**Background**
A marine service company tests and calibrates stabilised antennas, cranes' motion sensors and survey instruments before they go to sea. It builds its own test equipment and hires it out to ports and yards. It needs a six-axis Stewart motion platform, a plate carried on six legs, that reproduces a vessel's movement in a workshop. It will build 50 a year.

**Goals**
- Carry 300 kg. At full tilt the payload's centre lies on the axis, up to 250 mm above the mounting face. When the plate is level, it may lie 120 mm off the axis.
- Heave 150 mm. From mid-height, surge and sway 130 mm each way, and roll, pitch and yaw 15 degrees each way, one axis at a time.
- Heave at 200 mm/s with the full payload.
- Hold the payload where it stands if the mains fail.
- Take poses over Ethernet.
- Let a depot fitter exchange one leg without dismantling the others.

**Constraints**
- Mounting face no higher than 800 mm when parked, for loading from a lift table.
- The whole machine stands within a circle of 1,500 mm and weighs no more than 300 kg without payload.
- Single-phase 230 V, at most 2.5 kW.
- Existing payload frames bolt down with twelve M8 screws on a circle of 350 mm or of 600 mm. Workshop floors have M12 anchors.
- It works indoors, in dusty workshops, behind a fence. The emergency stop has two channels and includes the fence's gate switch and an operator's stop outside it.
- Works cost below EUR 15,000 a machine, with no tooling that needs a larger volume to pay back.

---

**What one leg has to push**

The payload, plate, upper joints and part of the rods come to about 340 kg. Parked, the legs lean 31 degrees, so a centred load puts 340 × 9.81 / (6 × 0.86) = 646 N on each. Surge and an off-centre load raise this: I estimate 1,890 N in the worst leg, to be confirmed with load cells. That sets the continuous rating. The structure must also survive whatever the motor can push.

**Cranks or telescopic legs**

Six cranks with fixed rods are the main alternative. A stroke of 150 mm needs a crank of at least 75 mm, so 1,890 N becomes 142 N m, and a 600 W servo motor would need a reducer of about 80:1. Six low-backlash reducers work against the cost aim. Hydraulic cylinders would add a power pack and oil. I choose electric screw legs.

The motor sits in line with the screw. Beside it, it would need a belt drive and space between paired legs whose pivots are only 142 mm apart. In line, the leg is 719 mm between pivots and rises 618 mm. With 52 mm below and 52 mm above, the deck is at 722 mm, inside the 800 mm limit.

**Screw, motor and brake**

- **Thread.** A trapezoidal screw might hold the load by itself, but at 35 per cent efficiency and 4 mm lead a 1.91 N m motor gives only 1,050 N. A rolled ball screw of 16 × 4 gives 1.91 × 2π × 0.9 / 0.004 = 2,700 N. A lead of 10 mm would give 1,080 N.
- **Speed.** 3,000 rpm moves the leg at 200 mm/s. The plate then heaves at 233 mm/s parked and 221 mm/s raised.
- **Holding.** A ball screw runs back, so each motor has a brake of 3.2 N m, which holds 3.2 × 2π / 0.004, or just over 5,020 N.
- **Peak.** The drive limits the motor to 4.5 N m, or 6,360 N. I size the pieces that carry thrust for this.

The screw is rolled, not ground, for cost.

**How the force passes the motor**

The motor's case must not carry thrust. Two angular contact bearings in the housing take it, and six 8 mm stainless rods carry it round the motor to a foot plate and fork. In pull, their 4.5 mm thread reliefs see at most 6,360 / (6 × 15.9) = 67 MPa on top of the tightening.

Above the housing, six tie rods clamp an aluminium barrel under the front cap. The piston carries the ball nut, and a chromed steel rod runs out through a composite bush and a double-lip wiper, which answers the dust. The rod has no key: the joints resist the screw's torque, and the controller corrects the small change in length when a leg spins.

Rubber buffers stop the piston 2 mm past each end of the 150 mm stroke. Magnetic switches trip at 0.5 mm. The stops matter, because at about 174 mm, by my estimate, some combinations of legs reach a dead centre.

**Joints that swing far enough**

Ball-jointed rod ends commonly swing some 15 degrees. The upper pitch axis needs up to 47, so each leg end has a universal joint: a pin through an eye, and the eye's shaft turning in two preloaded taper roller bearings.

The upper shaft is the hard case. Its journal begins 74.75 mm from the pivot and is 20 mm thick, so peak thrust square to it gives 6,360 × 74.75 / 785 = 606 MPa. C45 would bend. Heat-treated 42CrMo4 yields near 750 MPa, only 1.24 times the stress, and if this shaft breaks, the payload can fall. So it is made of heat-treated 34CrNiMo6, which yields near 900 MPa: the peak takes two thirds of that. At 1,890 N the stress is 180 MPa. The front bearing sees 6,360 × (79 + 32) / 32 = 22 kN, against a static rating near 28 kN.

The upper blocks are stepped and faceted where the rod swings in. Covers, bearings, seals and nuts are common to all twelve joints.

**Two plates and the mass limit**

The lower joints fit on a 15 mm steel base, 1,320 mm across its arcs. Three straight edges, 475 mm from the middle, save about 41 kg over a full disc. The top plate is aluminium, 800 × 15 mm and 20 kg; steel would weigh 59 kg. Either heavier choice would use most of the 50 kg in hand, and both together would break the limit. The top plate's mass would also come out of the legs' thrust.

**Cabinet between the legs**

Drives and switchgear stand in the middle of the base, where the space is free and motor cables stay short. Nothing electrical goes to the top plate. Each leg's motor, encoder and switch cables hang in a low loop and enter glands in the nearest corner wall.

Lifting takes 340 × 9.81 × 0.233 = 777 W, or 864 W at the motor shafts. Lowering returns about 700 W to the motor shafts for half of a cycle. After the motors' losses, two 300 W resistors share some 320 W. Each has a hood and its own fan, to keep heat off the wiring. A filtered 120 mm fan blows into the cabinet, and air leaves through the lid and the panel. Dust would fall in through their 5 mm and 4 mm vents while the fan stands, so one filter mat lies on the lid and another behind the panel. Each is glued on and reaches at least 6 mm past the outermost vent.

The safety relay tells the controller to stop the legs. After 0.2 s it drops the contactor, the drives' safe-torque-off inputs and the brakes' supply, so the brakes close. A rear socket brings in the gate switch and the outside stop. That stop comes with each machine: a box with a two-contact stop button, a reset button and terminals for the gate switch, on a 10 m cable that plugs into the socket. It is fixed outside the fence.

**Processes for fifty machines**

Fifty machines need 300 legs and 600 joints, too few for casting or forging dies.

- Joint blocks and forks are milled from C45 bar and nickel plated. Castings would need patterns and still the same bores. Both bearing seats and the seal's seat are bored in one set-up.
- Round parts are turned. The push rod is also ground and chromed.
- The base is plasma cut and then drilled; the top plate is milled.
- Cabinet walls are laser cut, bent and welded. The lid is punched with a standard round tool.

Motors, drives, screws, bearings, seals and switchgear are bought.

**Assembly and exchanging a leg**

Joints and legs are built on the bench. The wired chassis goes on the base, and the cabinet is lowered over it. The first lower joint and leg are fitted, then the top plate hangs on a hoist and is pinned to that leg. Each other leg is pinned at the top and swung in. Its lower joint slides over two dowels into the fork, and is then bolted and pinned.

A leg comes out in reverse, with the plate on the hoist. The screw is greased through a plugged port in the barrel, with the leg run out.

**Check against the brief**

- **300 kg, with the given centres:** 2,700 N continuous against an estimated 1,890 N; to be tested.
- **Heave 150 mm:** met, 169 mm.
- **Surge and sway 130 mm:** met. From 80 mm up, the legs use 20 to 137 mm of their stroke.
- **Tilt and yaw 15 degrees:** met. From 80 mm up, roll and pitch use 14 to 129 mm of the legs' stroke, and yaw 46 to 102 mm.
- **200 mm/s:** met by speed, 221 mm/s at the slowest place; to be tested under load.
- **Holding without mains:** 5,020 N a leg against the estimated 1,890 N; to be tested.
- **Ethernet:** met, by a panel socket and the controller board.
- **Leg exchange:** met in layout; the time is to be tested.
- **Height and footprint:** met, 722 mm and 1,320 mm.
- **Mass:** met by estimate, about 250 kg; to be weighed.
- **230 V, 2.5 kW:** steady lifting fits, at 8 A or at most 1,840 W. Six motors at peak torque and full speed would give 6 × 4.5 × 314 = 8,480 W, so the controller must limit their sum; acceleration peaks are to be tested.
- **M8 frames and M12 anchors:** met, by twelve M8 threads on each circle and six 14 mm holes in the base.
- **Two-channel stop:** wired as far as the rear socket; the outside stop's box is still to be drawn, and the stopping time is to be tested.
- **Dust:** to be tested. Filter mats cover all the vents of the lid and the panel. They throttle the air, so the cabinet's temperature is to be tested with them.
- **EUR 15,000:** not costed; parts and working hours must be priced before release. Rolled screws, no reducers, six equal legs and processes without costly tooling serve it.

At peak thrust the upper shaft's yield is only 1.49 times its stress, and that leaves out the notch at the journal's 1 mm fillet. Its fatigue life must be worked out with this notch before release, and needs a test. If it breaks, the payload can fall.

These weak spots stay open. The life of the screw and its 12 mm bearings is not established: it has to be calculated from the makers' ratings, for a duty that the buyer is to state. Some joint clearances are under 1 mm with the legs on their buffers; if the tolerances can use them up, the legs' stroke must be shortened, of which the brief needs 137 mm. The upper blocks can hardly be cut back further, as their facets leave only 1 mm of wall at the seal's seat. The panel's stop button lies inside the fence, so the outside stop is essential. Its box stands apart from the machine and is not in the model.

design.py (build123d, millimetres) builds the pieces and their assembly, and ends with product, the parts list, where each made piece names the folder of its shop programs. Its other words: bodies: what moves as one, the first standing still; joins: how the copies of a body hold; joints: a tree, each at 0 in the pose drawn; stops: copies that meet at the end of a range; loops: pins that close a linkage; couples: gears, screws, belts and cables; cables: drawn only; order: each copy with the way it comes from, and how far; show: about six seconds of the product at work; carries: the load of its use; yearly: how many are made in a year; spec: the ratings, loads, sizes and flows of such a product; drives: what moves each axis; tools: tool points with their payload; unit: two parts of one bought reducer or screw. Part 1 of 3:

FILE: design.py
"""Six-axis Stewart motion platform, 300 kg: six inline ball-screw legs between universal joints, cabinet in the middle."""
import math
from functools import cache

from build123d import *


# ---- Layout. A sector's r points outward at its angle, its s to the left.
CORNERS, SIDES = (0, 120, 240), (60, 180, 300)
REAR, FRONT, FLANK = SIDES
LOW_R, LOW_S, UP_R, UP_S = 525, 71, 250, 60  # pivots
HEIGHT = 722
STROKE, TRIP, OVERRUN = 150, 0.5, 2  # past each end of the stroke a switch trips, then the piston meets its buffer; the pivots allow no more
EDGE = 0.5  # lead-in chamfer
PITCH = {3: 0.5, 4: 0.7, 5: 0.8, 6: 1, 8: 1.25, 10: 1.5}
CLEAR = {3: 3.4, 4: 4.5, 5: 5.5, 6: 6.6, 8: 9}

# ---- Plates
BASE_D, BASE_FLAT, BASE_T, BASE_CORNER = 1320, 475, 15, 10
ANCHOR_D, ANCHOR_R, ANCHOR_S = 14, 443, 257  # for M12 floor anchors
TOP_D, TOP_T, TOP_EDGE = 800, 15, 1
PAYLOAD_M, PAYLOAD_CIRCLES, PAYLOAD_N = 8, (350, 600), 12
TOP_TAP, TOP_DRILL = 11.5, 13  # blind holes underneath

# ---- Joint block: z runs along the shaft from the block's face, y away from the plate
LOW_GAP, UP_GAP = 44, 52  # pivot to the block's face
UP_NOSE = 10  # an upper block's body, with its seal and front bearing, begins so far behind its foot
FACET, FACET_ANGLE = 18.5, 45  # three facets on an upper block's eye end, from its axis at the body's face; the rod swings in over them
BLOCK_W, BLOCK_L, BLOCK_AXIS, BLOCK_BEVEL = 56, 75, 37, 7
BLOCK_FOOT_W, BLOCK_FOOT_T = 94, 12
BLOCK_M, BLOCK_SCREW_X, BLOCK_SCREW_PITCH, BLOCK_BORE_D, BLOCK_BORE_T = 6, 36, 26, 11, 6
DOWEL_D, DOWEL_L, DOWEL_Z, DOWEL_PROUD, DOWEL_DEEP, DOWEL_SLIP, DOWEL_PRESS = 6, 12, 12, 5, 8, 0.02, 0.02  # ISO 2338, pressed into the plates
# A block slides over its two dowels in a groove of its sole, until the groove's end meets the outer one; so their distance needs no tolerance
TRACK_W, TRACK_T, TRACK_MOUTH = DOWEL_D + 0.04, 5.5, 1.5
TAPER_ID, TAPER_OD, TAPER_T, TAPER_CUP, TAPER_CONE = 20, 47, 15.25, 12, 14  # bearing 30204
TAPER_CORNER = 1  # of the cone's bore; the journal's shoulder has the largest fillet that this clears
ABUTMENT_D, ABUTMENT_L, ABUTMENT_EDGE = 43, 4, 0.2  # room for its cage at the cup's thin face
SEAL_ID, SEAL_OD, SEAL_W, SEAL_NOSE, SEAL_LEAD = 28, 40, 7, 25.4, 3.5  # DIN 3760, with the shaft's lead-in
LIP_D, LIP_T, CUP_Z, CUP_GAP, CUP_RING_ID = 30, 3, 16, 20, 41
CUP_END = CUP_Z + 2 * TAPER_CUP + CUP_GAP
COVER_T, COVER_M, COVER_SCREW, COVER_TAP = 6, 4, 20.5, 12
COVER_GAP = 0.7  # under the flange; cups, spacer, bore and spigot may take 0.54 of it, so the spigot always bears on the cups
RING_PLAY = 0.1  # of a spigot or spacer in its bore
EYE_W, EYE_NECK, EYE_FILLET, EYE_EDGE = 18, 3, 3, 1  # the flats end a neck's length before the block
PIN_D, PIN_L, PIN_M = 12, 40, 10  # ISO 7379
EYE_BUSH_OD, EYE_BUSH_L, EYE_BUSH_FLANGE, EYE_BUSH_T = 14, 9, 20, 1  # ISO 3547
KM_D, KM_T, KM_PITCH = 32, 9.6, 1  # lock nut GUK 20 x 1; a socket sets the bearings' preload from the open end, and its nylon ring keeps it
CONE_Z = CUP_Z + TAPER_CUP - TAPER_T
KM_Z = CUP_END - TAPER_CUP + TAPER_T
SHAFT_END = BLOCK_L - 0.5
JOURNAL_D = TAPER_ID + 0.01  # k6

# ---- Forks: z runs from the pivot into the leg, y along the pin
FORK_EAR_R, FORK_GAP, FORK_SHOULDER = 17, EYE_W + 2 * EYE_BUSH_T + 0.3, 2
LOW_FORK_L, LOW_FORK_H, LOW_FORK_SLOT = 50, 32, 20
UP_FORK_L, UP_FORK_H, UP_FORK_SLOT = 36, 58, 48
UP_FORK_CORNER = 8  # at the floor of its slot
FORK_M, FORK_SCREW_X, FORK_DOWEL, FORK_DOWEL_L = 8, 16, 8, 16
SHANK_M, SHANK_L, FINE = 32, 32, 1.5  # the upper fork's shank, screwed into the rod up to its shoulder

# ---- Leg: heights count from the lower pivot
FOOT_D, FOOT_T = 116, 12
BAR_D, BAR_N = 8, 6  # cage rods and tie rods
CAGE_PCD, CAGE_L, CAGE_M, CAGE_IN, CAGE_OUT, CAGE_HOLE, CAGE_ANGLE = 100, 132, 6, 12, 18, 6.2, 30
HOUSING_H, HOUSING_BAND, HOUSING_CONE, CAP_D = 82, 29, 9, 104
JOINT_W, JOINT_T = 0.9, 0.5
BARREL_D, BARREL_ID, BARREL_L = 70, 63, 302
TIE_PCD, TIE_IN, TIE_OUT, TIE_THREAD, TIE_HOLE = 88, 14, 8, 20, 8.4
CAP_T, BOSS_D, BOSS_H = 10, 58, 8
ROD_D, ROD_ID, ROD_PLAY = 40, 30, 0.08  # chrome takes up half of the play
FOOT_Z = LOW_FORK_H
HOUSING_Z = FOOT_Z + FOOT_T + CAGE_L
BARREL_Z = HOUSING_Z + HOUSING_H
CAP_Z = BARREL_Z + BARREL_L
MOTOR_W, MOTOR_L, MOTOR_FLANGE, MOTOR_COVER = 60, 146, 8, 26
WELL_D, WELL_T = 84, 20  # the motor's flange lies in a well of the housing
MOTOR_Z = HOUSING_Z + WELL_T
MOTOR_SPIGOT, MOTOR_SPIGOT_H, MOTOR_PCD, MOTOR_M, MOTOR_SHAFT, MOTOR_SHAFT_L = 50, 3, 70, 5, 14, 30  # 60 mm servo flange
MOTOR_RATED, MOTOR_PEAK, MOTOR_RPM, EFFICIENCY = 1.91, 4.5, 3000, 0.9  # the peak is the drive's current limit
POWER_SOCKET, ENCODER_SOCKET = (-60, 17, 21, 18), (-132, 12, 15, 16)  # place on the motor, thread (M17 x 1, M12 x 1), the plug's width and length
PLUG_THREAD, SOCKET_H = 8, 5
NAMEPLATE_Z, NAMEPLATE_W, NAMEPLATE_L = -82, 30, 50
MOTOR_KEY, MOTOR_KEY_Z, SPINDLE_KEY = (5, 16, 3, 2.3), 20, (3, 10, 1.8, 1.4)  # DIN 6885: width, length, depth in shaft and hub
HUB_D, HUB_L, JAW_L, JAW_ID, HUB_SCREW_Y, HUB_SEAT = 30, 11, 13, 15, 10.5, 3  # jaw coupling size 14
SCREW_D, LEAD, SCREW_L, DRIVE_D, DRIVE_L, TIP_D, TIP_L = 16, 4, 220, 10, 12, 10, 11
NUT_D, NUT_L, NUT_FLANGE, NUT_FLANGE_T, NUT_FLATS, NUT_PCD, NUT_M = 28, 40, 48, 10, 40, 38, 5  # DIN 69051
NUT_ANGLES = (0, 45, 135, 180, 225, 315)
THRUST_ID, THRUST_OD, THRUST_W = 12, 32, 10  # bearing 7201, sealed
LOCK_D, LOCK_T, SLEEVE_D, SLEEVE_L = 22, 9, 18, 3  # lock nut KMK 1
ROOM_D, SHOULDER_D, SHOULDER_T, SPIGOT_H = 40, 27, 5, 34
CLAMP_M, CLAMP_NECK, CLAMP_T, CLAMP_SLOT_W, CLAMP_SLOT_T, CLAMP_PROUD = 40, 37, 4, 6, 3, 0.5
BUFFER_D, BUFFER_ID, BUFFER_T = 62.5, 50, 6
PISTON_D, PISTON_L, SKIRT_L, SOCKET_L, ROD_M = 62.4, 50, 16, 16, 38
BYPASS_D, BYPASS_PCD = 4, 45.5  # air passes the piston here
DUCT_D, DUCT_X = 6, 22.5  # and goes on beside the bearings to the breather
HOOK_D, HOOK_Z = 6, 8  # for the hook spanner that holds the piston while the rod is screwed in
BAND_Z, BAND_W, BAND_T, MAGNET_Z, MAGNET_W, MAGNET_T = 17, 15, 1.5, 36, 6, 4
PORT_D, PORT_ANGLE, PORT_Z = 7, 30, 87  # with the leg run out, a nozzle greases the bare screw through the barrel, and the nut takes it up
ROD_BUSH_OD, ROD_BUSH_L, NOSE_H, THROAT_D = 44, 40, 3, 40.5  # ISO 3547
WIPER_OD, WIPER_GROOVE, WIPER_MOUTH, WIPER_LIP, WIPER_H, WIPER_SQUEEZE = 48, 5, 43, 2, 8, 1  # double-lip wiper in a housing to ISO 6195 C
ROD_NOSE, ROD_NOSE_L, ROD_LEAD = 38.5, 27, 3  # the wiper slips over this end, and up the cone behind it
ROD_FLATS, ROD_FLAT_L = 36, 14  # for the spanner that tightens the rod in the piston and holds it against the fork
GUIDE_D, GUIDE_L, GUIDE_VENT, GUIDE_VENT_R = 29.7, 7.8, 4, 10
CLIP_Z, CLIP_GROOVE, CLIP_T = 8, 9.6, 1  # DIN 471
BREATHER_M, BREATHER_SPOT, BREATHER_X = 8, 14, 48  # closes the way to the coupling's clamp screw
RELIEF_W, RELIEF_T = 3, 1.1  # behind a fine thread
SWITCH_L, SWITCH_AT = 28, (-39, 14)  # set along their tie rod
SWITCH_CABLE, STRAP_Z, STRAP_W, STRAP_T = 3.5, 120, 3.6, 1.2
SPIGOT_D = BARREL_ID - RING_PLAY
JAW_Z = MOTOR_Z + MOTOR_SHAFT_L
THRUST_Z = JAW_Z + JAW_L + DRIVE_L + 1 + LOCK_T + SLEEVE_L
SCREW_Z = THRUST_Z + 2 * THRUST_W
BUFFER_Z = BARREL_Z + SPIGOT_H
PISTON_Z = BUFFER_Z + BUFFER_T + OVERRUN
NUT_Z = PISTON_Z + SKIRT_L
ROD_Z = PISTON_Z + PISTON_L - SOCKET_L
STOP_Z = PISTON_Z + PISTON_L + STROKE + OVERRUN
CAP_SPIGOT = CAP_Z - STOP_Z - BUFFER_T
BREATHER_Z = JAW_Z + JAW_L + HUB_L / 2 - HOUSING_Z
TIE_L = TIE_IN + BARREL_L + CAP_T + TIE_OUT
SWITCH_Z = [PISTON_Z + MAGNET_Z + MAGNET_W / 2 + z for z in (-TRIP, STROKE + TRIP)]

# ---- Cabinet
FLOOR_D, FLOOR_T, FLOOR_M, FLOOR_SCREW_R, FLOOR_SCREW_S = 890, 3, 5, 406, 109
FLOOR_Z = BASE_T + FLOOR_T
SHEET_T, BEND_R, BEND_K, SEAM, LID_Z = 1.5, 1.5, 0.38, 0.15, 242.5
LONG_WALL = (280, 163, 52, 16)  # distance from the middle, knee height, lean, lip under the lid
SHORT_WALL = (312, 106, 32, 32)
LID_LONG, LID_SHORT, LID_SCREW_R, LID_SCREW_S = 177, 225, 207, 62
VENT_D, VENT_PITCH, VENT_LONG, VENT_SHORT = 5, 10, 156, 190
MAT_T, MAT_LONG, MAT_SHORT = 5, 166, 196  # filter mat on the lid, past its outermost vents
PANEL_MAT_W, PANEL_MAT_H, PANEL_MAT_HOLE = 296, 110, 32  # filter mat behind the panel, with room for the buttons' nuts
PANEL_W, PANEL_H, PLATE_T, PLATE_CORNER = 310, 124, 1, 2
BUTTON_HOLE, BUTTON_M = 22.3, 22  # IEC 60947-5-1
START_AT, STOP_AT, DATA_AT, KEY_AT = (30, 20), (82, 20), (30, -34), (82, -34)  # from the panel's middle
PANEL_VENT_D, PANEL_VENT_X, PANEL_VENT_PITCH, PANEL_VENT_ROWS = 4, 139, 8.5, (12, 8, 6, 2)  # a field at each end of the panel, its columns from the outside in
PANEL_PORTS = [*[(x, y) for x in (-90, -6) for y in (-9, 9)], (-24, -21)]  # five single holes, as wide as the vents
PANEL_SLOT_AT, PANEL_SLOT_W, PANEL_SLOT_BAR, PANEL_SLOT_STEM = (-78, 0), 2.5, 38, 35  # a T on its side
KEY_EYE, FOB_RING, FOB_WIRE, FOB_D, FOB_T, FOB_LEAN = 34, 23, 1.6, 28, 2, 45
SIGN_W, SIGN_H, SIGN_Z = 256, 76, 102
RATING_W, RATING_H = 100, 70
RESISTOR_S, RESISTOR_Y = 112, -4
RESISTOR_W, RESISTOR_H, RESISTOR_L, FIN_GAPS, FIN_GAP, FIN_PITCH, FIN_H = 70, 40, 200, 8, 5, 8, 24
RESISTOR_LIFT, RESISTOR_EAR = 8, 2  # the air gap keeps the wall cool enough to touch
RESISTOR_STUD_AT, RESISTOR_STUD_L = (-110, -20), 10  # the case's own earth stud, on one ear
# A hood screens each resistor from the wiring; its own fan blows into the middle of the fins, and the air leaves at both ends
HOOD_L, HOOD_T, HOOD_GAP, HOOD_SEAM, PILLAR_AF, PILLAR_TAP = 240, 2, 2, 1, 7, 10
HOOD_W, HOOD_Z = RESISTOR_W + 2 * (HOOD_GAP + HOOD_T), RESISTOR_H + HOOD_GAP
HOOD_H, PILLAR_L = HOOD_T + HOOD_Z + RESISTOR_LIFT - HOOD_SEAM, HOOD_Z - RESISTOR_EAR
BLOWER_W, BLOWER_T, BLOWER_PITCH, BLOWER_DUCT, BLOWER_HUB, GRILLE_T, GRILLE_FOOT = 60, 20, 50, 56, 28, 4, 2  # the hood's fan and its finger guard
WALL_SCREW_S, WALL_SCREW_Z, WALL_M = 122, 66, 5
GLAND_M, GLAND_H, GLAND_NUT, GLAND_Z, GLAND_S = 12, 21, 5, 58, (76, 48, 20)  # motor, encoder and switch cables
FAN_AT, FAN_W, FAN_T, FAN_PITCH, FAN_DUCT, FAN_HUB = (60, 96), 120, 25, 105, 116, 42
GUARD_T, GUARD_FOOT, GUARD_BAR, GUARD_PITCH = 10, 3, 1.5, 7  # its filter guard
INLET_AT, INLET_W, INLET_H, INLET_PITCH, INLET_DEEP = (-105, 120), 32, 25, 42, 22  # IEC 60320 C20
SAFETY_AT, SAFETY_M, SAFETY_TAIL = (150, 110), 16, 19  # socket M12 A, IEC 61076-2-101, for the fence's gate switch and the operator's stop and reset
EARTH_AT, EARTH_M = (-45, 120), 5
DECK_T, DECK_LIFT, DECK_LONG, DECK_SHORT, DECK_CORNER = 2, 10, 268, 300, 5
DECK_Z = FLOOR_Z + DECK_LIFT + DECK_T
DECK_M, DECK_SCREW_R, DECK_SCREW_S, TAB_W, TAB_H = 6, 245, 160, 20, 50
CLINCH = {4: (5.4, 7.9), 5: (6.4, 8.7)}  # hole and body of a self-clinching nut
# The drives lie on their backs, so that their sockets and screws face the lid's opening, as the terminals of switchgear and strip do
SERVO_R, SERVO_S, SERVO_L, SERVO_W, SERVO_H, SERVO_EAR, SERVO_BACK = 116, 26, 160, 40, 130, 12, 4
SERVO_SOCKETS, SERVO_PITCH, SERVO_SOCKET_H = ("CAN", "STO", "24 V", "mains", "resistor", "DC link", "encoder", "motor"), 16, 6  # from the middle outward
FILTER_AT, FILTER_L, FILTER_W, FILTER_H, FILTER_PITCH = (228, 0), 70, 50, 40, 86
RAIL_AT, RAIL_L, STRIP_AT, STRIP_RAIL_L, SUPPLY_RAIL_AT, SUPPLY_RAIL_L = (128, 0), 150, (132, 0), 200, (205, -60), 140
RAIL_END, RAIL_W, RAIL_H = 8, 35, 7.5  # EN 60715
# Ways of the terminal strip, two clamps each and one core to a clamp; the ways of one net are bridged
WAYS, WAY_W = {"mains": 4, "earth": 6, "stop loop": 6, "reset loop": 2, "safe 1": 2, "safe 2": 3, "0 V": 5, "24 V": 4}, 5.2
WAY_N = sum(WAYS.values())
# Devices on the rails: place, width, length, height, terminals in a row
BREAKER, CONTACTOR, RELAY, TERMINALS, SUPPLY = (30, 36, 85, 70, 2), (-34.5, 45, 77, 80, 5), (0, 22.5, 90, 105, 4), (0, WAY_N * WAY_W, 50, 40, WAY_N), (0, 105, 90, 55, 8)
STUD_AT, LID_STUD_NEAR, POST_AT, POST_H, POST_HOLE = (205, 60), (140, 0), (245, 110), 20, 14  # earth points of chassis, lid and base plate
BOARD_R, BOARD_L, BOARD_W, BOARD_T, BOARD_CORNER, BOARD_INSET, BOARD_LIFT, BOARD_HOLE, STANDOFF_D = 157, 150, 100, 1.6, 3, 5, 10, 3.2, 4.2
LIMIT_PLUGS = [(x, 42) for x in (-54, -36, -18, 18, 36, 54)]
POWER_PLUG, CAN_PLUG, IO_PLUG, NET_PLUG, START_PLUG, PLUG_SEAT = (-54, -42), (54, -42), (-22, -42), (24, -30), (-48, 20), 7
# r, s, z along the slack loops of motor, encoder and switch cable
SLACK = (((364, 111, 117), (346, 163, 103), (381, 207, 92), (437, 192, 81), (446, 135, 70), (402, 90, 61)),
         ((398, 92, 55), (373, 138, 42), (405, 183, 33), (458, 168, 27), (461, 113, 26), (416, 68, 35), (372, 52, 52)),
         ((446, 40, 84), (432, 24, 46), (392, 18, 36)))

LOW, HIGH = (Align.CENTER, Align.CENTER, Align.MIN), (Align.CENTER, Align.CENTER, Align.MAX)
FLIP, UP = Rot(0, 180, 0), Vector(0, 0, 1)
SIN60 = math.sin(math.radians(60))


def at(angle, r, s, z=0):
    return Vector(r, s, z).rotate(Axis.Z, angle)


def ring(pcd, n, start=0):
    return [(p.X, p.Y) for p in (at(start + 360 * k / n, pcd / 2, 0) for k in range(n))]


def pairs(angles, r, s):
    return [(p.X, p.Y) for p in (at(a, r, side * s) for a in angles for side in (-1, 1))]


def grid(x, y):
    return [(i * x / 2, j * y / 2) for i in (-1, 1) for j in (-1, 1)]


def spots(places):
    return [(p.position.X, p.position.Y) for p in places]


def hexagon(long, short):
    """Corners of a triangle with its tips cut off, from the distances of its sides."""
    return pairs(SIDES, long, (short - long / 2) / SIN60)


def staggered(pitch, inside):
    rows = range(-30, 31)
    return [p for j in rows for i in rows if inside(*(p := (j * pitch * SIN60, (i + j % 2 / 2) * pitch)))]


# ---- The twelve universal joints: six below, then six above
LEGS = [(a, side) for a in CORNERS for side in (-1, 1)]
PIVOT = [at(a, LOW_R, side * LOW_S, BASE_T + BLOCK_AXIS) for a, side in LEGS] + [at(a + 60 * side, UP_R, -side * UP_S, HEIGHT - TOP_T - BLOCK_AXIS) for a, side in LEGS]
OUTWARD = [at(a, 1, 0) for a, side in LEGS] + [at(a + 60 * side, 1, 0) for a, side in LEGS]
ALONG = [(PIVOT[k + 6] - PIVOT[k]).normalized() for k in range(6)] * 2
ACROSS = [u.cross(a).normalized() for u, a in zip(ALONG, OUTWARD)]
AWAY, GAPS, NOSES = [UP] * 6 + [-UP] * 6, [LOW_GAP] * 6 + [UP_GAP] * 6, [0] * 6 + [UP_NOSE] * 6
LEG_L = (PIVOT[6] - PIVOT[0]).length
ROD_L = round(LEG_L - UP_FORK_H - ROD_Z, 2)
BLOCKS = [Plane(p + a * gap, n.cross(a), a).location for p, a, n, gap in zip(PIVOT, OUTWARD, AWAY, GAPS)]
SHAFTS = [Plane(p, q, a).location for p, a, q in zip(PIVOT, OUTWARD, ACROSS)]
CYLINDERS = [Plane(PIVOT[k], ACROSS[k].cross(ALONG[k]), ALONG[k]).location for k in range(6)]
RODS = [Plane(PIVOT[k], ACROSS[k + 6].cross(ALONG[k]), ALONG[k]).location for k in range(6)]
PORTS = [leg * Rot(0, 0, -90 - side * PORT_ANGLE) for leg, (a, side) in zip(CYLINDERS, LEGS)]  # the barrel's port faces in, between two tie rods
FORKS = CYLINDERS + [rod * Pos(0, 0, LEG_L) * FLIP for rod in RODS]
BLOCK_SCREWS = [(side * BLOCK_SCREW_X, BLOCK_L / 2 + k * BLOCK_SCREW_PITCH) for side in (-1, 1) for k in (-1, 0, 1)]
BLOCK_DOWELS = [(0, DOWEL_Z), (0, BLOCK_L - DOWEL_Z)]
COVER_SCREWS = grid(2 * COVER_SCREW, 2 * COVER_SCREW)
CAGE_SPOTS, TIE_SPOTS, MOTOR_SPOTS = ring(CAGE_PCD, BAR_N, CAGE_ANGLE), ring(TIE_PCD, BAR_N), ring(MOTOR_PCD, 4, 45)
NUT_SPOTS = [ring(NUT_PCD, 1, a)[0] for a in NUT_ANGLES]
FORK_SPOTS = [(-FORK_SCREW_X, 0), (FORK_SCREW_X, 0)]
ANCHORS, FLOOR_SCREWS = pairs(SIDES, ANCHOR_R, ANCHOR_S), pairs(CORNERS, FLOOR_SCREW_R, FLOOR_SCREW_S)
DECK_SCREWS, LID_SCREWS = pairs(SIDES, DECK_SCREW_R, DECK_SCREW_S), pairs(CORNERS, LID_SCREW_R, LID_SCREW_S)
POST_SPOT = tuple(at(FLANK, *POST_AT))[:2]
PAYLOAD_SPOTS = [p for d in PAYLOAD_CIRCLES for p in ring(d, PAYLOAD_N)]


def on_feet(blocks, places, y=0):
    """Places on the feet of these blocks, z pointing away from the plate."""
    return [b * Pos(x, y - BLOCK_AXIS, z) * Rot(-90, 0, 0) for b in blocks for x, z in places]


# ---- Turned contours: (diameter, z) from bottom to top; a third number is that corner's own chamfer
def contour(points, inside=False):
    """The same contour with its ends and standing corners chamfered."""
    way = -1 if inside else 1
    ends = [(points[0][0] - way, points[0][1]), *points, (points[-1][0] - way, points[-1][1])]
    out = []
    for before, (d, z, *own), after in zip(ends, ends[1:], ends[2:]):
        c = own[0] if own else EDGE
        if c and before[1] == z and after[0] == d and way * (d - before[0]) > 0:
            out += [(d - 2 * way * c, z), (d, z + c)]
        elif c and after[1] == z and before[0] == d and way * (d - after[0]) > 0:
            out += [(d, z - c), (d - 2 * way * c, z)]
        else:
            out.append((d, z))
    return out


def half_section(outside, inside=None):
    outer = contour(outside)
    inner = contour(inside, True) if inside else [(0, outer[0][1]), (0, outer[-1][1])]
    return Plane.XZ * Face(Wire.make_polygon([(d / 2, z) for d, z in outer + inner[::-1]]))


def groove(floor, z0, z1, mouth):
    return Plane.XZ * Face(Wire.make_polygon([(floor / 2, z0), (mouth / 2, z0), (mouth / 2, z1), (floor / 2, z1)]))


def straight(d, z0, z1, edge=EDGE):
    return [(d, z0, edge), (d, z1, edge)]


def drilled(d, depth):
    """Half section of a blind hole under z = 0, with its drill's point."""
    return Plane.XZ * Face(Wire.make_polygon([(0, 0), (d / 2, 0), (d / 2, -depth), (0, -depth - d / 2 * math.tan(math.radians(20)))]))


@cache
def tapped(m, depth):
    """A blind thread, drilled two pitches deeper."""
    with BuildPart() as hole:
        revolve(drilled(round(m - PITCH[m] + 0.01, 1), depth + 2 * PITCH[m]), Axis.Z)
        Cylinder(m / 2, depth, align=HIGH)
    return hole.part


@cache
def dowel_hole():
    """A blind reamed hole with its lead-in."""
    d = DOWEL_D - DOWEL_PRESS
    with BuildPart() as hole:
        revolve(drilled(d, DOWEL_DEEP), Axis.Z)
        Cone(d / 2, d / 2 + EDGE, EDGE, align=HIGH)
    return hole.part


def shaft_relief(gap):
    return TAPER_ID - 1.6, gap + KM_Z - 2.75, gap + KM_Z - 0.75


def shaft_outline(gap, nose):
    cone, (_, seat_end, thread_start) = gap + nose + CONE_Z, shaft_relief(gap)
    return [(SEAL_ID, 0, 0), (SEAL_ID, cone - SEAL_LEAD), (SEAL_NOSE, cone), (JOURNAL_D, cone), (JOURNAL_D, seat_end), (TAPER_ID, thread_start), (TAPER_ID, gap + SHAFT_END, 0.8)]


def cup_ring(nose):
    return straight(TAPER_OD - RING_PLAY, 0, CUP_GAP - nose), straight(CUP_RING_ID, 0, CUP_GAP - nose)


COVER_Z = BLOCK_L + COVER_GAP
COVER_SPIGOT = COVER_Z - CUP_END
CAGE_OUTLINE = [(CAGE_M, -CAGE_OUT, 0.7), (CAGE_M, 0), (BAR_D, 0, 0.1), (BAR_D, CAGE_L, 0.1), (CAGE_M, CAGE_L), (CAGE_M, CAGE_L + CAGE_IN, 0.7)]
CAGE_RELIEFS = [(CAGE_M - 1.5, -2, 0), (CAGE_M - 1.5, CAGE_L, CAGE_L + 2)]
TIE_OUTLINE = straight(BAR_D, 0, TIE_L, 0.9)
SEAT_Z, SEAT_TOP, HOUSING_TOP = THRUST_Z - HOUSING_Z, SCREW_Z - CLAMP_PROUD - HOUSING_Z, HOUSING_H + SPIGOT_H
HOUSING_OUT = [(FOOT_D, 0, 1), (FOOT_D, HOUSING_BAND), (CAP_D, HOUSING_BAND + HOUSING_CONE), (CAP_D, HOUSING_H, 1), (SPIGOT_D, HOUSING_H), (SPIGOT_D, HOUSING_TOP)]
PILOT_TOP = WELL_T + MOTOR_SPIGOT_H + 1
HOUSING_IN = [(WELL_D, 0, 1), (WELL_D, WELL_T), (MOTOR_SPIGOT, WELL_T), (MOTOR_SPIGOT, PILOT_TOP), (ROOM_D, PILOT_TOP), (ROOM_D, SEAT_Z - SHOULDER_T), (SHOULDER_D, SEAT_Z - SHOULDER_T),
              (SHOULDER_D, SEAT_Z, 0.3), (THRUST_OD, SEAT_Z), (THRUST_OD, SEAT_TOP), (CLAMP_M, SEAT_TOP), (CLAMP_M, HOUSING_TOP, 0.2)]
HOUSING_RELIEF = (CLAMP_M + 0.6, SEAT_TOP, SEAT_TOP + RELIEF_W)
HOUSING_SEAM = (CAP_D - 2 * JOINT_T, HOUSING_H - CAP_T - JOINT_W, HOUSING_H - CAP_T)
DUCT_SPOT, DUCT_L = (-DUCT_X, HUB_SCREW_Y), HOUSING_TOP - BREATHER_Z - 1.5
HOUSING_TAPS = {"motor": (MOTOR_M, 14), "cage": (CAGE_M, CAGE_IN + 2), "tie": (BAR_D, TIE_IN + 2), "breather": (BREATHER_M, 10)}
CLAMP_L = BUFFER_Z - SCREW_Z
CLAMP_OUT = [(CLAMP_M, 0, 1), (CLAMP_M, CLAMP_L, 0), (CLAMP_NECK, CLAMP_L), (CLAMP_NECK, CLAMP_L + CLAMP_T)]
CLAMP_IN = straight(SHOULDER_D, 0, CLAMP_L + CLAMP_T, 0.3)
SLEEVE_OUT, SLEEVE_IN = straight(SLEEVE_D, 0, SLEEVE_L, 0.3), straight(THRUST_ID + RING_PLAY, 0, SLEEVE_L, 0.3)
PISTON_FLOOR = PISTON_L - SOCKET_L
PISTON_OUT = straight(PISTON_D, 0, PISTON_L)
PISTON_IN = [(BUFFER_ID, 0), (BUFFER_ID, SKIRT_L), (NUT_D + 0.03, SKIRT_L), (NUT_D + 0.03, PISTON_FLOOR), (ROD_M, PISTON_FLOOR), (ROD_M, PISTON_L, 0.2)]
PISTON_GROOVES = [(BARREL_ID - 2 * BAND_T - RING_PLAY, BAND_Z, BAND_Z + BAND_W), (PISTON_D - 2 * MAGNET_T, MAGNET_Z, MAGNET_Z + MAGNET_W)]
BYPASS_SPOTS = ring(BYPASS_PCD, 2, 90)
PISTON_RELIEF = (ROD_M + 0.6, PISTON_FLOOR, PISTON_FLOOR + RELIEF_W)
PISTON_TAP = 12
ROD_NECK, ROD_SOCKET, ROD_RUN = SOCKET_L + RELIEF_W, ROD_L - SHANK_L - RELIEF_W - 1, ROD_L - ROD_NOSE_L - ROD_LEAD
ROD_OUT = [(ROD_M, 0, 1), (ROD_M, ROD_NECK), (ROD_D - ROD_PLAY, ROD_NECK), (ROD_D - ROD_PLAY, ROD_RUN), (ROD_NOSE, ROD_RUN + ROD_LEAD), (ROD_NOSE, ROD_L)]
ROD_IN = [(ROD_ID, 0), (ROD_ID, ROD_SOCKET, 0), (SHANK_M, ROD_SOCKET), (SHANK_M, ROD_L, 0.2)]
ROD_RELIEFS = (ROD_M - 2 * RELIEF_T, SOCKET_L, ROD_NECK), (SHANK_M + 0.6, ROD_SOCKET, ROD_SOCKET + RELIEF_W)
SHANK_OUT = [(SHANK_M, UP_FORK_H, 0), (SHANK_M, UP_FORK_H + SHANK_L, 1)]
SHANK_RELIEF = (SHANK_M - 2 * RELIEF_T, UP_FORK_H, UP_FORK_H + RELIEF_W)
GUIDE_OUT, GUIDE_IN = straight(GUIDE_D, 0, GUIDE_L, 1), straight(TIP_D + RING_PLAY, 0, GUIDE_L)
BARREL_OUT, BARREL_IN = straight(BARREL_D, 0, BARREL_L, 0.3), straight(BARREL_ID, 0, BARREL_L, 0.8)
CAP_BOTTOM, CAP_TOP = -CAP_SPIGOT - NOSE_H, CAP_T + BOSS_H
CAP_OUT = [(BUFFER_ID - 0.2, CAP_BOTTOM), (BUFFER_ID - 0.2, -CAP_SPIGOT), (SPIGOT_D, -CAP_SPIGOT), (SPIGOT_D, 0), (CAP_D, 0), (CAP_D, CAP_T), (BOSS_D, CAP_T), (BOSS_D, CAP_TOP, 1)]
WIPER_Z = CAP_TOP - WIPER_LIP - WIPER_GROOVE
CAP_IN = [(ROD_BUSH_OD, CAP_BOTTOM), (ROD_BUSH_OD, CAP_BOTTOM + ROD_BUSH_L), (THROAT_D, CAP_BOTTOM + ROD_BUSH_L, 0.3), (THROAT_D, WIPER_Z, 0.3), (WIPER_MOUTH, WIPER_Z), (WIPER_MOUTH, CAP_TOP, 0.3)]
CAP_GROOVE = (WIPER_OD, WIPER_Z, WIPER_Z + WIPER_GROOVE)
SINK = {4: 9, 8: 18}  # countersinks for ISO 10642


# ---- Plates
def make_base_plate():
    with BuildPart() as plate:
        with BuildSketch() as outline:
            Circle(BASE_D / 2)
            RegularPolygon(2 * BASE_FLAT, 3, mode=Mode.INTERSECT)
            fillet(outline.vertices(), BASE_CORNER)
        extrude(amount=BASE_T)
        for places, d in ((ANCHORS, ANCHOR_D), (spots(on_feet(BLOCKS[:6], BLOCK_SCREWS)), BLOCK_M), (FLOOR_SCREWS, FLOOR_M), (DECK_SCREWS, DECK_M), ([POST_SPOT], EARTH_M)):
            with Locations(*places):
                Hole(d / 2)
        with Locations(*[(x, y, BASE_T) for x, y in spots(on_feet(BLOCKS[:6], BLOCK_DOWELS))]):
            add(dowel_hole(), mode=Mode.SUBTRACT)
    return plate.part


def make_top_plate():
    with BuildPart() as plate:
        Cylinder(TOP_D / 2, TOP_T, align=LOW)
        chamfer(plate.edges().filter_by(GeomType.CIRCLE), TOP_EDGE)
        with Locations(*PAYLOAD_SPOTS):
            Hole(PAYLOAD_M / 2)
        with Locations(*spots(on_feet(BLOCKS[6:], BLOCK_SCREWS))):
            Cylinder(BLOCK_M / 2, TOP_TAP, align=LOW, mode=Mode.SUBTRACT)
            Cylinder((BLOCK_M - PITCH[BLOCK_M]) / 2, TOP_DRILL, align=LOW, mode=Mode.SUBTRACT)
        with Locations(*spots(on_feet(BLOCKS[6:], BLOCK_DOWELS))):
            add(dowel_hole(), rotation=(180, 0, 0), mode=Mode.SUBTRACT)
    return plate.part


# ---- Universal joint
def joint_block(nose, facets=()):
    body = BLOCK_L - nose
    with BuildPart() as block:
        with BuildSketch(Plane.XY.offset(nose)) as section:
            with Locations((0, -BLOCK_AXIS)):
                Rectangle(BLOCK_W, BLOCK_AXIS + BLOCK_W / 2, align=LOW[1:])
            chamfer(section.vertices().group_by(Axis.Y)[-1], BLOCK_BEVEL)
        extrude(amount=body)
        with Locations((0, 0, BLOCK_L)):
            Hole(LIP_D / 2)
            Cylinder(SEAL_OD / 2, body - LIP_T, align=HIGH, mode=Mode.SUBTRACT)
            Cylinder(ABUTMENT_D / 2, body - CUP_Z + ABUTMENT_L, align=HIGH, mode=Mode.SUBTRACT)
            Cylinder(TAPER_OD / 2, body - CUP_Z, align=HIGH, mode=Mode.SUBTRACT)  # H7, both cups in one bore
        mouths = block.edges().filter_by(GeomType.CIRCLE).group_by(Axis.Z)
        chamfer([*mouths[0], mouths[2].sort_by(SortBy.RADIUS)[0], *mouths[-1]], EDGE)
        for turn in facets:
            split(bisect_by=Plane(at(90 + turn, FACET, 0, nose), z_dir=at(90 + turn, 1, 0, -1)), keep=Keep.BOTTOM)
        with Locations((0, -BLOCK_AXIS)):
            Box(BLOCK_FOOT_W, BLOCK_FOOT_T, BLOCK_L, align=(Align.CENTER, Align.MIN, Align.MIN))
        with Locations(*[(x, y, BLOCK_L) for x, y in COVER_SCREWS]):
            add(tapped(COVER_M, COVER_TAP), mode=Mode.SUBTRACT)
        with Locations(*on_feet([Pos()], BLOCK_SCREWS, BLOCK_FOOT_T)):
            Cylinder(BLOCK_BORE_D / 2, BLOCK_BORE_T, align=HIGH, mode=Mode.SUBTRACT)
            Cylinder(CLEAR[BLOCK_M] / 2, BLOCK_FOOT_T, align=HIGH, mode=Mode.SUBTRACT)
        with BuildSketch(Plane.XZ.offset(BLOCK_AXIS)) as track:
            SlotCenterToCenter(2 * BLOCK_DOWELS[1][1], TRACK_W, rotation=90)
            RegularPolygon(TRACK_W / 2 + TRACK_MOUTH, 4)
        extrude(track.sketch, -TRACK_T, mode=Mode.SUBTRACT)
    return block.part


def make_joint_block():
    return joint_block(0)


def make_upper_block():
    return joint_block(UP_NOSE, (-FACET_ANGLE, 0, FACET_ANGLE))


def make_block_cover():
    with BuildPart() as cover:
        with BuildSketch() as outline:
            Rectangle(BLOCK_W, BLOCK_W)
            chamfer(outline.vertices(), BLOCK_BEVEL)
        extrude(amount=COVER_T)
        chamfer(cover.edges().group_by(Axis.Z)[-1], EDGE)
        with BuildSketch():  # the spigot clamps the bearings' cups
            Circle((TAPER_OD - RING_PLAY) / 2)
            Circle(ABUTMENT_D / 2, mode=Mode.SUBTRACT)
        extrude(amount=-COVER_SPIGOT)
        chamfer(cover.edges().group_by(Axis.Z)[0], ABUTMENT_EDGE)
        with Locations(*[(x, y, COVER_T) for x, y in COVER_SCREWS]):
            CounterSinkHole(CLEAR[COVER_M] / 2, SINK[COVER_M] / 2, COVER_T, 90)
    return cover.part


def eye_shaft(gap, nose):
    with BuildPart() as shaft:
        revolve(half_section(shaft_outline(gap, nose)), Axis.Z)
        fillet(shaft.edges().filter_by(GeomType.CIRCLE).sort_by_distance((JOURNAL_D / 2, 0, gap + nose + CONE_Z))[0], TAPER_CORNER)
        with BuildSketch(Plane.XZ):  # ball end
            Circle(SEAL_ID / 2)
            Rectangle(SEAL_ID, SEAL_ID, align=(Align.MIN, Align.MAX), mode=Mode.INTERSECT)
        revolve(axis=Axis.Z)
        revolve(groove(*shaft_relief(gap), SEAL_ID), Axis.Z, mode=Mode.SUBTRACT)
        with BuildSketch(Plane.XZ):  # the eye's two flats
            with Locations(*[(side * (EYE_W + SEAL_ID) / 2, gap + nose - EYE_NECK - BLOCK_L) for side in (-1, 1)]):
                RectangleRounded(SEAL_ID, 2 * BLOCK_L, EYE_FILLET)
        extrude(amount=SEAL_ID, both=True, mode=Mode.SUBTRACT)
        Cylinder(EYE_BUSH_OD / 2, SEAL_ID, rotation=(0, 90, 0), mode=Mode.SUBTRACT)
        chamfer([e for e in shaft.edges().filter_by(GeomType.CIRCLE) if abs(e.radius - EYE_BUSH_OD / 2) < 1e-6], EYE_EDGE)
    return shaft.part


def make_eye_shaft():
    return eye_shaft(LOW_GAP, 0)


def make_upper_eye_shaft():
    return eye_shaft(UP_GAP, UP_NOSE)


def cup_spacer(nose):
    with BuildPart() as spacer:
        revolve(half_section(*cup_ring(nose)), Axis.Z)
    return spacer.part


def make_cup_spacer():
    return cup_spacer(0)


def make_upper_cup_spacer():
    return cup_spacer(UP_NOSE)


def ear_tangent(length, slot):
    """Where a fork's flank runs into the round of its ear: x, z."""
    x, z = length / 2, slot + FORK_SHOULDER
    turn = math.atan2(z, x) - math.acos(FORK_EAR_R / math.hypot(x, z))
    return FORK_EAR_R * math.cos(turn), FORK_EAR_R * math.sin(turn)


def fork(length, height, slot, corner=0):
    (x, z), half, root = ear_tangent(length, slot), length / 2, slot + FORK_SHOULDER
    with BuildPart() as part:
        with BuildSketch(Plane.XZ):
            with BuildLine():
                Polyline((x, z), (half, root), (half, height), (-half, height), (-half, root), (-x, z))
                ThreePointArc((-x, z), (0, -FORK_EAR_R), (x, z))
            make_face()
        extrude(amount=PIN_L / 2, both=True)
        Cylinder(PIN_D / 2, PIN_L, rotation=(90, 0, 0), mode=Mode.SUBTRACT)  # H7, reamed through both ears
        sides = part.edges().group_by(Axis.Y)
        chamfer(sides[0] + sides[-1], EDGE)
        with BuildSketch(Plane.YZ) as gap:
            with Locations((0, slot)):
                Rectangle(FORK_GAP, 2 * height, align=HIGH[1:])
            if corner:
                fillet(gap.vertices().group_by(Axis.Y)[-1], corner)
        extrude(amount=length, both=True, mode=Mode.SUBTRACT)
    return part.part


def make_lower_fork():
    with BuildPart() as part:
        add(fork(LOW_FORK_L, LOW_FORK_H, LOW_FORK_SLOT))
        with Locations((0, 0, LOW_FORK_H)):
            Hole((FORK_DOWEL - DOWEL_PRESS) / 2)
            with Locations(*FORK_SPOTS):
                Hole(FORK_M / 2)
    return part.part


def make_upper_fork():  # tightened to 100 N m, its shoulder holds the rod against the screw's 4.5 N m
    with BuildPart() as part:
        add(fork(UP_FORK_L, UP_FORK_H + SHANK_L, UP_FORK_SLOT, UP_FORK_CORNER))
        split(bisect_by=Plane.XY.offset(UP_FORK_H), keep=Keep.BOTTOM)
        revolve(half_section(SHANK_OUT), Axis.Z)
        revolve(groove(*SHANK_RELIEF, ROD_D), Axis.Z, mode=Mode.SUBTRACT)
    return part.part


# ---- Leg
def make_foot_plate():
    with BuildPart() as plate:
        revolve(half_section(straight(FOOT_D, 0, FOOT_T), straight(FORK_DOWEL + DOWEL_SLIP, 0, FOOT_T)), Axis.Z)
        with Locations(*CAGE_SPOTS):
            Hole(CAGE_HOLE / 2)
        with Locations(*[(x, y, FOOT_T) for x, y in FORK_SPOTS]):
            CounterSinkHole(CLEAR[FORK_M] / 2, SINK[FORK_M] / 2, FOOT_T, 90)
    return plate.part


def make_cage_rod():  # its nut is tightened to 3 N m, so that the shoulders take side loads off the necks
    with BuildPart() as rod:
        revolve(half_section(CAGE_OUTLINE), Axis.Z)
        for relief in CAGE_RELIEFS:
            revolve(groove(*relief, BAR_D), Axis.Z, mode=Mode.SUBTRACT)
    return rod.part


def make_tie_rod():  # run in by a stud driver, as the cage rods are; with their nuts at 6 N m, the six press the barrel with 24 kN
    with BuildPart() as rod:
        revolve(half_section(TIE_OUTLINE), Axis.Z)
    return rod.part


BREATHER = Pos(-BREATHER_X, HUB_SCREW_Y, BREATHER_Z) * Rot(0, -90, 0)


def make_housing():
    with BuildPart() as housing:
        revolve(half_section(HOUSING_OUT, HOUSING_IN), Axis.Z)
        revolve(groove(*HOUSING_RELIEF, THRUST_OD), Axis.Z, mode=Mode.SUBTRACT)
        revolve(groove(*HOUSING_SEAM, FOOT_D), Axis.Z, mode=Mode.SUBTRACT)
        for places, z, name in ((MOTOR_SPOTS, WELL_T, "motor"), (CAGE_SPOTS, 0, "cage")):
            with Locations(*[(x, y, z) for x, y in places]):
                add(tapped(*HOUSING_TAPS[name]), rotation=(180, 0, 0), mode=Mode.SUBTRACT)
        with Locations(*[(x, y, HOUSING_H) for x, y in TIE_SPOTS]):
            add(tapped(*HOUSING_TAPS["tie"]), mode=Mode.SUBTRACT)
        with Locations(BREATHER):
            Cylinder(BREATHER_SPOT / 2, BREATHER_SPOT, align=LOW, mode=Mode.SUBTRACT)
            add(tapped(*HOUSING_TAPS["breather"]), mode=Mode.SUBTRACT)
            Cylinder(round(BREATHER_M - PITCH[BREATHER_M] + 0.01, 1) / 2, BREATHER_X, align=HIGH, mode=Mode.SUBTRACT)
        with Locations((*DUCT_SPOT, HOUSING_TOP)):
            Cylinder(DUCT_D / 2, DUCT_L, align=HIGH, mode=Mode.SUBTRACT)
    return housing.part


def make_clamp_ring():  # the leg's pull loads its four turns of thread with 37 MPa at most
    with BuildPart() as clamp:
        revolve(half_section(CLAMP_OUT, CLAMP_IN), Axis.Z)
        with Locations((0, 0, CLAMP_L + CLAMP_T)):  # a face spanner reaches these slots over the buffer
            Box(CLAMP_M, CLAMP_SLOT_W, CLAMP_SLOT_T, align=HIGH, mode=Mode.SUBTRACT)
    return clamp.part


def make_bearing_sleeve():
    with BuildPart() as sleeve:
        revolve(half_section(SLEEVE_OUT, SLEEVE_IN), Axis.Z)
    return sleeve.part


def make_piston():
    with BuildPart() as piston:
        revolve(half_section(PISTON_OUT, PISTON_IN), Axis.Z)
        for each in PISTON_GROOVES:
            revolve(groove(*each, BARREL_D), Axis.Z, mode=Mode.SUBTRACT)
        revolve(groove(*PISTON_RELIEF, NUT_D), Axis.Z, mode=Mode.SUBTRACT)
        with Locations(*[(x, y, SKIRT_L) for x, y in NUT_SPOTS]):
            add(tapped(NUT_M, PISTON_TAP), rotation=(180, 0, 0), mode=Mode.SUBTRACT)
        with Locations((0, 0, HOOK_Z)):
            Cylinder(HOOK_D / 2, BARREL_D, rotation=(90, 0, 0), align=LOW, mode=Mode.SUBTRACT)
        with Locations(*BYPASS_SPOTS):
            Hole(BYPASS_D / 2)
    return piston.part


def make_push_rod():  # peak thrust loads its thread in the piston with 6 MPa
    with BuildPart() as rod:
        revolve(half_section(ROD_OUT, ROD_IN), Axis.Z)
        revolve(groove(*ROD_RELIEFS[0], ROD_D), Axis.Z, mode=Mode.SUBTRACT)
        revolve(groove(*ROD_RELIEFS[1], ROD_ID), Axis.Z, mode=Mode.SUBTRACT)
        with Locations(*[(0, side * (ROD_FLATS + ROD_D) / 2, ROD_L) for side in (-1, 1)]):
            Box(ROD_D, ROD_D, ROD_FLAT_L, align=HIGH, mode=Mode.SUBTRACT)
    return rod.part


def make_tip_guide():
    with BuildPart() as guide:
        revolve(half_section(GUIDE_OUT, GUIDE_IN), Axis.Z)
        with PolarLocations(GUIDE_VENT_R, 2):
            Hole(GUIDE_VENT / 2)
    return guide.part


PORT = Pos(0, -BARREL_D / 2, PORT_Z) * Rot(90, 0, 0)


def make_barrel():
    with BuildPart() as barrel:
        revolve(half_section(BARREL_OUT, BARREL_IN), Axis.Z)
        with Locations(PORT):
            Cylinder(PORT_D / 2, BARREL_D / 2, mode=Mode.SUBTRACT)
    return barrel.part


def make_front_cap():
    with BuildPart() as cap:
        revolve(half_section(CAP_OUT, CAP_IN), Axis.Z)
        revolve(groove(*CAP_GROOVE, ROD_D), Axis.Z, mode=Mode.SUBTRACT)
        with Locations(*TIE_SPOTS):
            Hole(TIE_HOLE / 2)
    return cap.part


def make_buffer():
    with BuildPart() as buffer:
        Cylinder(BUFFER_D / 2, BUFFER_T, align=LOW)
        Hole(BUFFER_ID / 2)
    return buffer.part


# ---- Cabinet. Its six walls meet edge to edge on the inside and are welded in the open corners.
def inner_r(wall, z):
    r, knee, lean, lip = wall
    return min(r - SHEET_T, r - SHEET_T / math.cos(math.radians(lean)) - (z - knee) * math.tan(math.radians(lean)))


def inner_knee(wall):
    return wall[1] - SHEET_T * math.tan(math.radians(wall[2] / 2))


@cache
def folds(wall):
    """A wall's upright, slope and lip: the plane of its inner face, [(height in it, half width)], and the bend that follows."""
    other = SHORT_WALL if wall == LONG_WALL else LONG_WALL
    half = lambda z: (inner_r(other, z) - inner_r(wall, z) / 2) / SIN60 - SEAM
    lean, lip, top = wall[2], wall[3], LID_Z - SHEET_T
    corners = [Vector(inner_r(wall, z), 0, z) for z in (FLOOR_Z, inner_knee(wall), top)]
    corners.append(corners[-1] - Vector(lip, 0, 0))
    bends = [0, lean, 90 - lean, 0]
    ways = [(b - a).normalized() for a, b in zip(corners, corners[1:])]
    backs = [BEND_R * math.tan(math.radians(a / 2)) for a in bends]
    ends = [(corners[k] + ways[k] * backs[k], corners[k + 1] - ways[k] * backs[k + 1]) for k in range(3)]
    widths = [half(FLOOR_Z), *(min(half(ends[k][1].Z), half(ends[k + 1][0].Z)) - SEAM for k in range(2))]
    widths.append(widths[-1] - (2.2 * lip if wall == LONG_WALL else 0))
    out = []
    for k, (a, b) in enumerate(ends):
        kink = [((inner_knee(other) - a.Z) / ways[k].Z, half(inner_knee(other)))] if a.Z < inner_knee(other) < b.Z else []
        out.append((Plane(a, (0, 1, 0), Vector(0, 1, 0).cross(ways[k])), [(0, widths[k]), *kink, ((b - a).length, widths[k + 1])], bends[k + 1]))
    return out


def upright(x, z):
    return 0, x, z - FLOOR_Z


def slope(x, y):
    return 1, x, folds(LONG_WALL)[1][1][-1][0] / 2 + y


def lip(s):
    return 2, s, folds(SHORT_WALL)[2][0].origin.X - LID_SCREW_R


def on_wall(angle, place, out=0):
    """A place on a wall's outer face, z pointing out of the cabinet."""
    face, x, y = place
    return Rot(0, 0, angle) * folds(LONG_WALL if angle in SIDES else SHORT_WALL)[face][0].location * Pos(x, y, SHEET_T + out)


BUTTONS = (START_AT, STOP_AT, KEY_AT, DATA_AT)
RESISTOR_SCREWS = [slope(side * RESISTOR_S, RESISTOR_Y) for side in (-1, 1)]
FAN_SCREWS = [upright(FAN_AT[0] + x, FAN_AT[1] + y) for x, y in grid(FAN_PITCH, FAN_PITCH)]
INLET_SCREWS = [upright(INLET_AT[0] + side * INLET_PITCH / 2, INLET_AT[1]) for side in (-1, 1)]
WALL_SCREWS = [upright(side * WALL_SCREW_S, WALL_SCREW_Z) for side in (-1, 1)]
GLANDS = [upright(side * s, GLAND_Z) for side in (-1, 1) for s in GLAND_S]
LID_NUTS = [lip(side * LID_SCREW_S) for side in (-1, 1)]
PANEL_VENTS = [(side * (PANEL_VENT_X - column * PANEL_VENT_PITCH), (row - (rows - 1) / 2) * PANEL_VENT_PITCH) for side in (-1, 1) for column, rows in enumerate(PANEL_VENT_ROWS) for row in range(rows)]
PANEL_CUTS = [*[(p, BUTTON_HOLE) for p in BUTTONS], *[(p, PANEL_VENT_D) for p in PANEL_VENTS + PANEL_PORTS]]
PANEL_HOLES = [(slope(*p), d) for p, d in PANEL_CUTS]
FLANK_HOLES = [(p, CLEAR[4]) for p in RESISTOR_SCREWS]
REAR_HOLES = [*FLANK_HOLES, *[(p, CLEAR[4]) for p in FAN_SCREWS], *[(p, CLEAR[3]) for p in INLET_SCREWS], (upright(*EARTH_AT), CLEAR[EARTH_M]),
              (upright(*FAN_AT), FAN_DUCT), (upright(*SAFETY_AT), SAFETY_M + 0.3)]
REAR_WINDOWS = [(upright(*INLET_AT), INLET_W + 0.4, INLET_H + 0.4)]
CORNER_HOLES = [*[(p, CLEAR[WALL_M] + 0.5) for p in WALL_SCREWS], *[(p, GLAND_M + 0.3) for p in GLANDS], *[(p, CLINCH[4][0]) for p in LID_NUTS]]


def cabinet_wall(wall, holes, windows=()):
    with BuildPart() as part:
        for k, (plane, stations, bend) in enumerate(folds(wall)):
            with BuildSketch(plane):
                Polygon(*[(w, y) for y, w in stations], *[(-w, y) for y, w in stations[::-1]], align=None)
                for d in {d for (face, x, y), d in holes if face == k}:
                    with Locations(*[(x, y) for (face, x, y), size in holes if (face, size) == (k, d)]):
                        Circle(d / 2, mode=Mode.SUBTRACT)
                for (face, x, y), w, h in windows:
                    if face == k:
                        with Locations((x, y)):
                            Rectangle(w, h, mode=Mode.SUBTRACT)
            extrude(amount=SHEET_T)
            if bend:
                length, half = stations[-1]
                with BuildSketch(Plane(plane.from_local_coords((0, length, SHEET_T / 2)), plane.x_dir, plane.y_dir)):
                    Rectangle(2 * half, SHEET_T)
                revolve(axis=Axis(plane.from_local_coords((0, length, -BEND_R)), -plane.x_dir), revolution_arc=bend)
    return part.part


def make_panel_wall():
    return cabinet_wall(LONG_WALL, PANEL_HOLES)


def make_flank_wall():
    return cabinet_wall(LONG_WALL, FLANK_HOLES)


def make_rear_wall():
    return cabinet_wall(LONG_WALL, REAR_HOLES, REAR_WINDOWS)

def make_corner_wall():
    return cabinet_wall(SHORT_WALL, CORNER_HOLES)


def in_vent_field(x, y):
    return all(at(-a, x, y).X < reach - VENT_D / 2 for angles, reach in ((SIDES, VENT_LONG), (CORNERS, VENT_SHORT)) for a in angles)


VENTS = staggered(VENT_PITCH, in_vent_field)
LID_STUD = Pos(*min(VENTS, key=lambda p: (Vector(p) - at(REAR, *LID_STUD_NEAR)).length), LID_Z) * FLIP * Rot(0, 0, -REAR)  # one vent hole takes the earth stud


def make_lid():
    holes = [(p, VENT_D) for p in VENTS + LID_SCREWS]
    with BuildPart() as lid:
        extrude(Face(Wire.make_polygon(hexagon(LID_LONG, LID_SHORT)), [Wire.make_circle(d / 2, Plane((x, y, 0))) for (x, y), d in holes]), SHEET_T, UP)
    return lid.part


def make_lid_mat():
    with BuildPart() as mat:
        with BuildSketch():
            Polygon(*hexagon(MAT_LONG, MAT_SHORT), align=None)
        extrude(amount=MAT_T)
    return mat.part


def make_floor_sheet():
    with BuildPart() as sheet:
        Cylinder(FLOOR_D / 2, FLOOR_T, align=LOW)
        for places, m in ((FLOOR_SCREWS, FLOOR_M), (DECK_SCREWS, DECK_M), ([POST_SPOT], EARTH_M)):
            with Locations(*places):
                Hole(CLEAR[m] / 2)
    return sheet.part


def label(w, h, holes=()):
    with BuildPart() as plate:
        with BuildSketch():
            RectangleRounded(w, h, PLATE_CORNER)
            for d in {d for p, d in holes}:
                with Locations(*[p for p, size in holes if size == d]):
                    Circle(d / 2, mode=Mode.SUBTRACT)
        extrude(amount=PLATE_T)
    return plate.part


def make_panel():
    with BuildPart() as panel:
        add(label(PANEL_W, PANEL_H, PANEL_CUTS))
        with BuildSketch():
            with Locations(PANEL_SLOT_AT):
                Rectangle(PANEL_SLOT_W, PANEL_SLOT_BAR)
                Rectangle(PANEL_SLOT_STEM, PANEL_SLOT_W, align=(Align.MIN, Align.CENTER))
        extrude(amount=PLATE_T, mode=Mode.SUBTRACT)
    return panel.part


def make_panel_mat():
    with BuildPart() as mat:
        with BuildSketch():
            RectangleRounded(PANEL_MAT_W, PANEL_MAT_H, PLATE_CORNER)
            with Locations(*BUTTONS):
                Circle(PANEL_MAT_HOLE / 2, mode=Mode.SUBTRACT)
        extrude(amount=MAT_T)
    return mat.part


def make_sign():
    return label(SIGN_W, SIGN_H)


def make_rating_plate():
    return label(RATING_W, RATING_H)


def angle_section(x0, x1, height, t):
    """Sheet that runs from x0 to x1 and is bent up there, at a radius of its thickness."""
    with BuildSketch(Plane.XZ) as section:
        Polygon((x0, 0), (x1, 0), (x1, height), (x1 - t, height), (x1 - t, t), (x0, t), align=None)
        fillet(section.vertices().sort_by_distance((x1, 0))[0], 2 * t)
        fillet(section.vertices().sort_by_distance((x1 - t, t))[0], t)
    return section.sketch


BLOWER_SPOTS, PILLAR_SPOTS = grid(BLOWER_PITCH, BLOWER_PITCH), [(0, side * RESISTOR_S) for side in (-1, 1)]
HOOD_HOLES = [([(0, 0)], BLOWER_DUCT), (BLOWER_SPOTS, 4), (PILLAR_SPOTS, CLEAR[4])]


def make_resistor_hood():
    with BuildPart() as hood:
        extrude(angle_section(0, HOOD_W / 2, HOOD_H, HOOD_T), HOOD_L / 2, both=True)
        mirror(about=Plane.YZ)
        for places, d in HOOD_HOLES:
            with Locations(*places):
                Hole(d / 2)
    return hood.part


def on_deck(angle, r, s, turn=0):
    return Pos(at(angle, r, s, DECK_Z)) * Rot(0, 0, angle + turn)


TAB_R, TAB_HOLE_Z = SHORT_WALL[0] - SHEET_T, WALL_SCREW_Z - DECK_Z + DECK_T
TABS = [Rot(0, 0, a) * Pos(0, side * WALL_SCREW_S) for a in CORNERS for side in (-1, 1)]
RAIL, FILTER, STRIP_RAIL, SUPPLY_RAIL = (on_deck(a, *p, 90) for a, p in ((FLANK, RAIL_AT), (FLANK, FILTER_AT), (REAR, STRIP_AT), (REAR, SUPPLY_RAIL_AT)))
BOARD, STUD = on_deck(FRONT, BOARD_R, 0, 90), on_deck(REAR, *STUD_AT)
BOARD_SPOTS = [(i * (BOARD_L / 2 - BOARD_INSET), j * (BOARD_W / 2 - BOARD_INSET)) for i in (-1, 0, 1) for j in (-1, 1)]
BOARD_POSTS = [BOARD * Pos(p) for p in BOARD_SPOTS]
FILTER_SCREWS = [FILTER * Pos(side * FILTER_PITCH / 2, 0) for side in (-1, 1)]
RAIL_SCREWS = [rail * Pos(side * (length / 2 - RAIL_END), 0) for rail, length in ((RAIL, RAIL_L), (STRIP_RAIL, STRIP_RAIL_L), (SUPPLY_RAIL, SUPPLY_RAIL_L)) for side in (-1, 1)]
DRIVES = [on_deck(a, SERVO_R, side * SERVO_S) for a, side in LEGS]
SERVO_SPOTS = [(end * (SERVO_L - SERVO_EAR) / 2, 0) for end in (-1, 1)]
DRIVE_SCREWS = [drive * Pos(p) for drive in DRIVES for p in SERVO_SPOTS]
DECK_NUTS = DRIVE_SCREWS + FILTER_SCREWS + RAIL_SCREWS
DECK_HOLES = [(DECK_SCREWS, CLEAR[DECK_M]), (spots([STUD]), EARTH_M), ([POST_SPOT], POST_HOLE), (spots(DECK_NUTS), CLINCH[4][0]), (spots(BOARD_POSTS), STANDOFF_D)]


def make_chassis():  # its tabs are set by hand to the welded walls
    with BuildPart() as tab:
        extrude(angle_section(DECK_SHORT - DECK_CORNER, TAB_R, TAB_H, DECK_T), TAB_W / 2, both=True)
        with Locations((TAB_R, 0, TAB_HOLE_Z)):
            Cylinder(CLINCH[WALL_M][0] / 2, 3 * DECK_T, rotation=(0, 90, 0), mode=Mode.SUBTRACT)
    with BuildPart() as chassis:
        with BuildSketch():
            Polygon(*hexagon(DECK_LONG, DECK_SHORT), align=None)
            for places, d in DECK_HOLES:
                with Locations(*places):
                    Circle(d / 2, mode=Mode.SUBTRACT)
        extrude(amount=DECK_T)
        with Locations(*TABS):
            add(tab.part)
    return chassis.part


def make_controller_board():
    with BuildPart() as board:
        with BuildSketch():
            RectangleRounded(BOARD_L, BOARD_W, BOARD_CORNER)
            with Locations(*BOARD_SPOTS):
                Circle(BOARD_HOLE / 2, mode=Mode.SUBTRACT)
        extrude(amount=BOARD_T)
    return board.part


# ---- Bought fasteners
KEY_AF = {3: 2.5, 4: 3, 5: 4, 6: 5, 8: 6}
NUT_SIZE = {3: (5.5, 2.4), 4: (7, 3.2), 5: (8, 5), 6: (10, 4.8), 8: (13, 6.4), 10: (16, 8.4)}


def turned(outside, inside=None):
    with BuildPart() as part:
        revolve(half_section(outside, inside), Axis.Z)
    return part.part
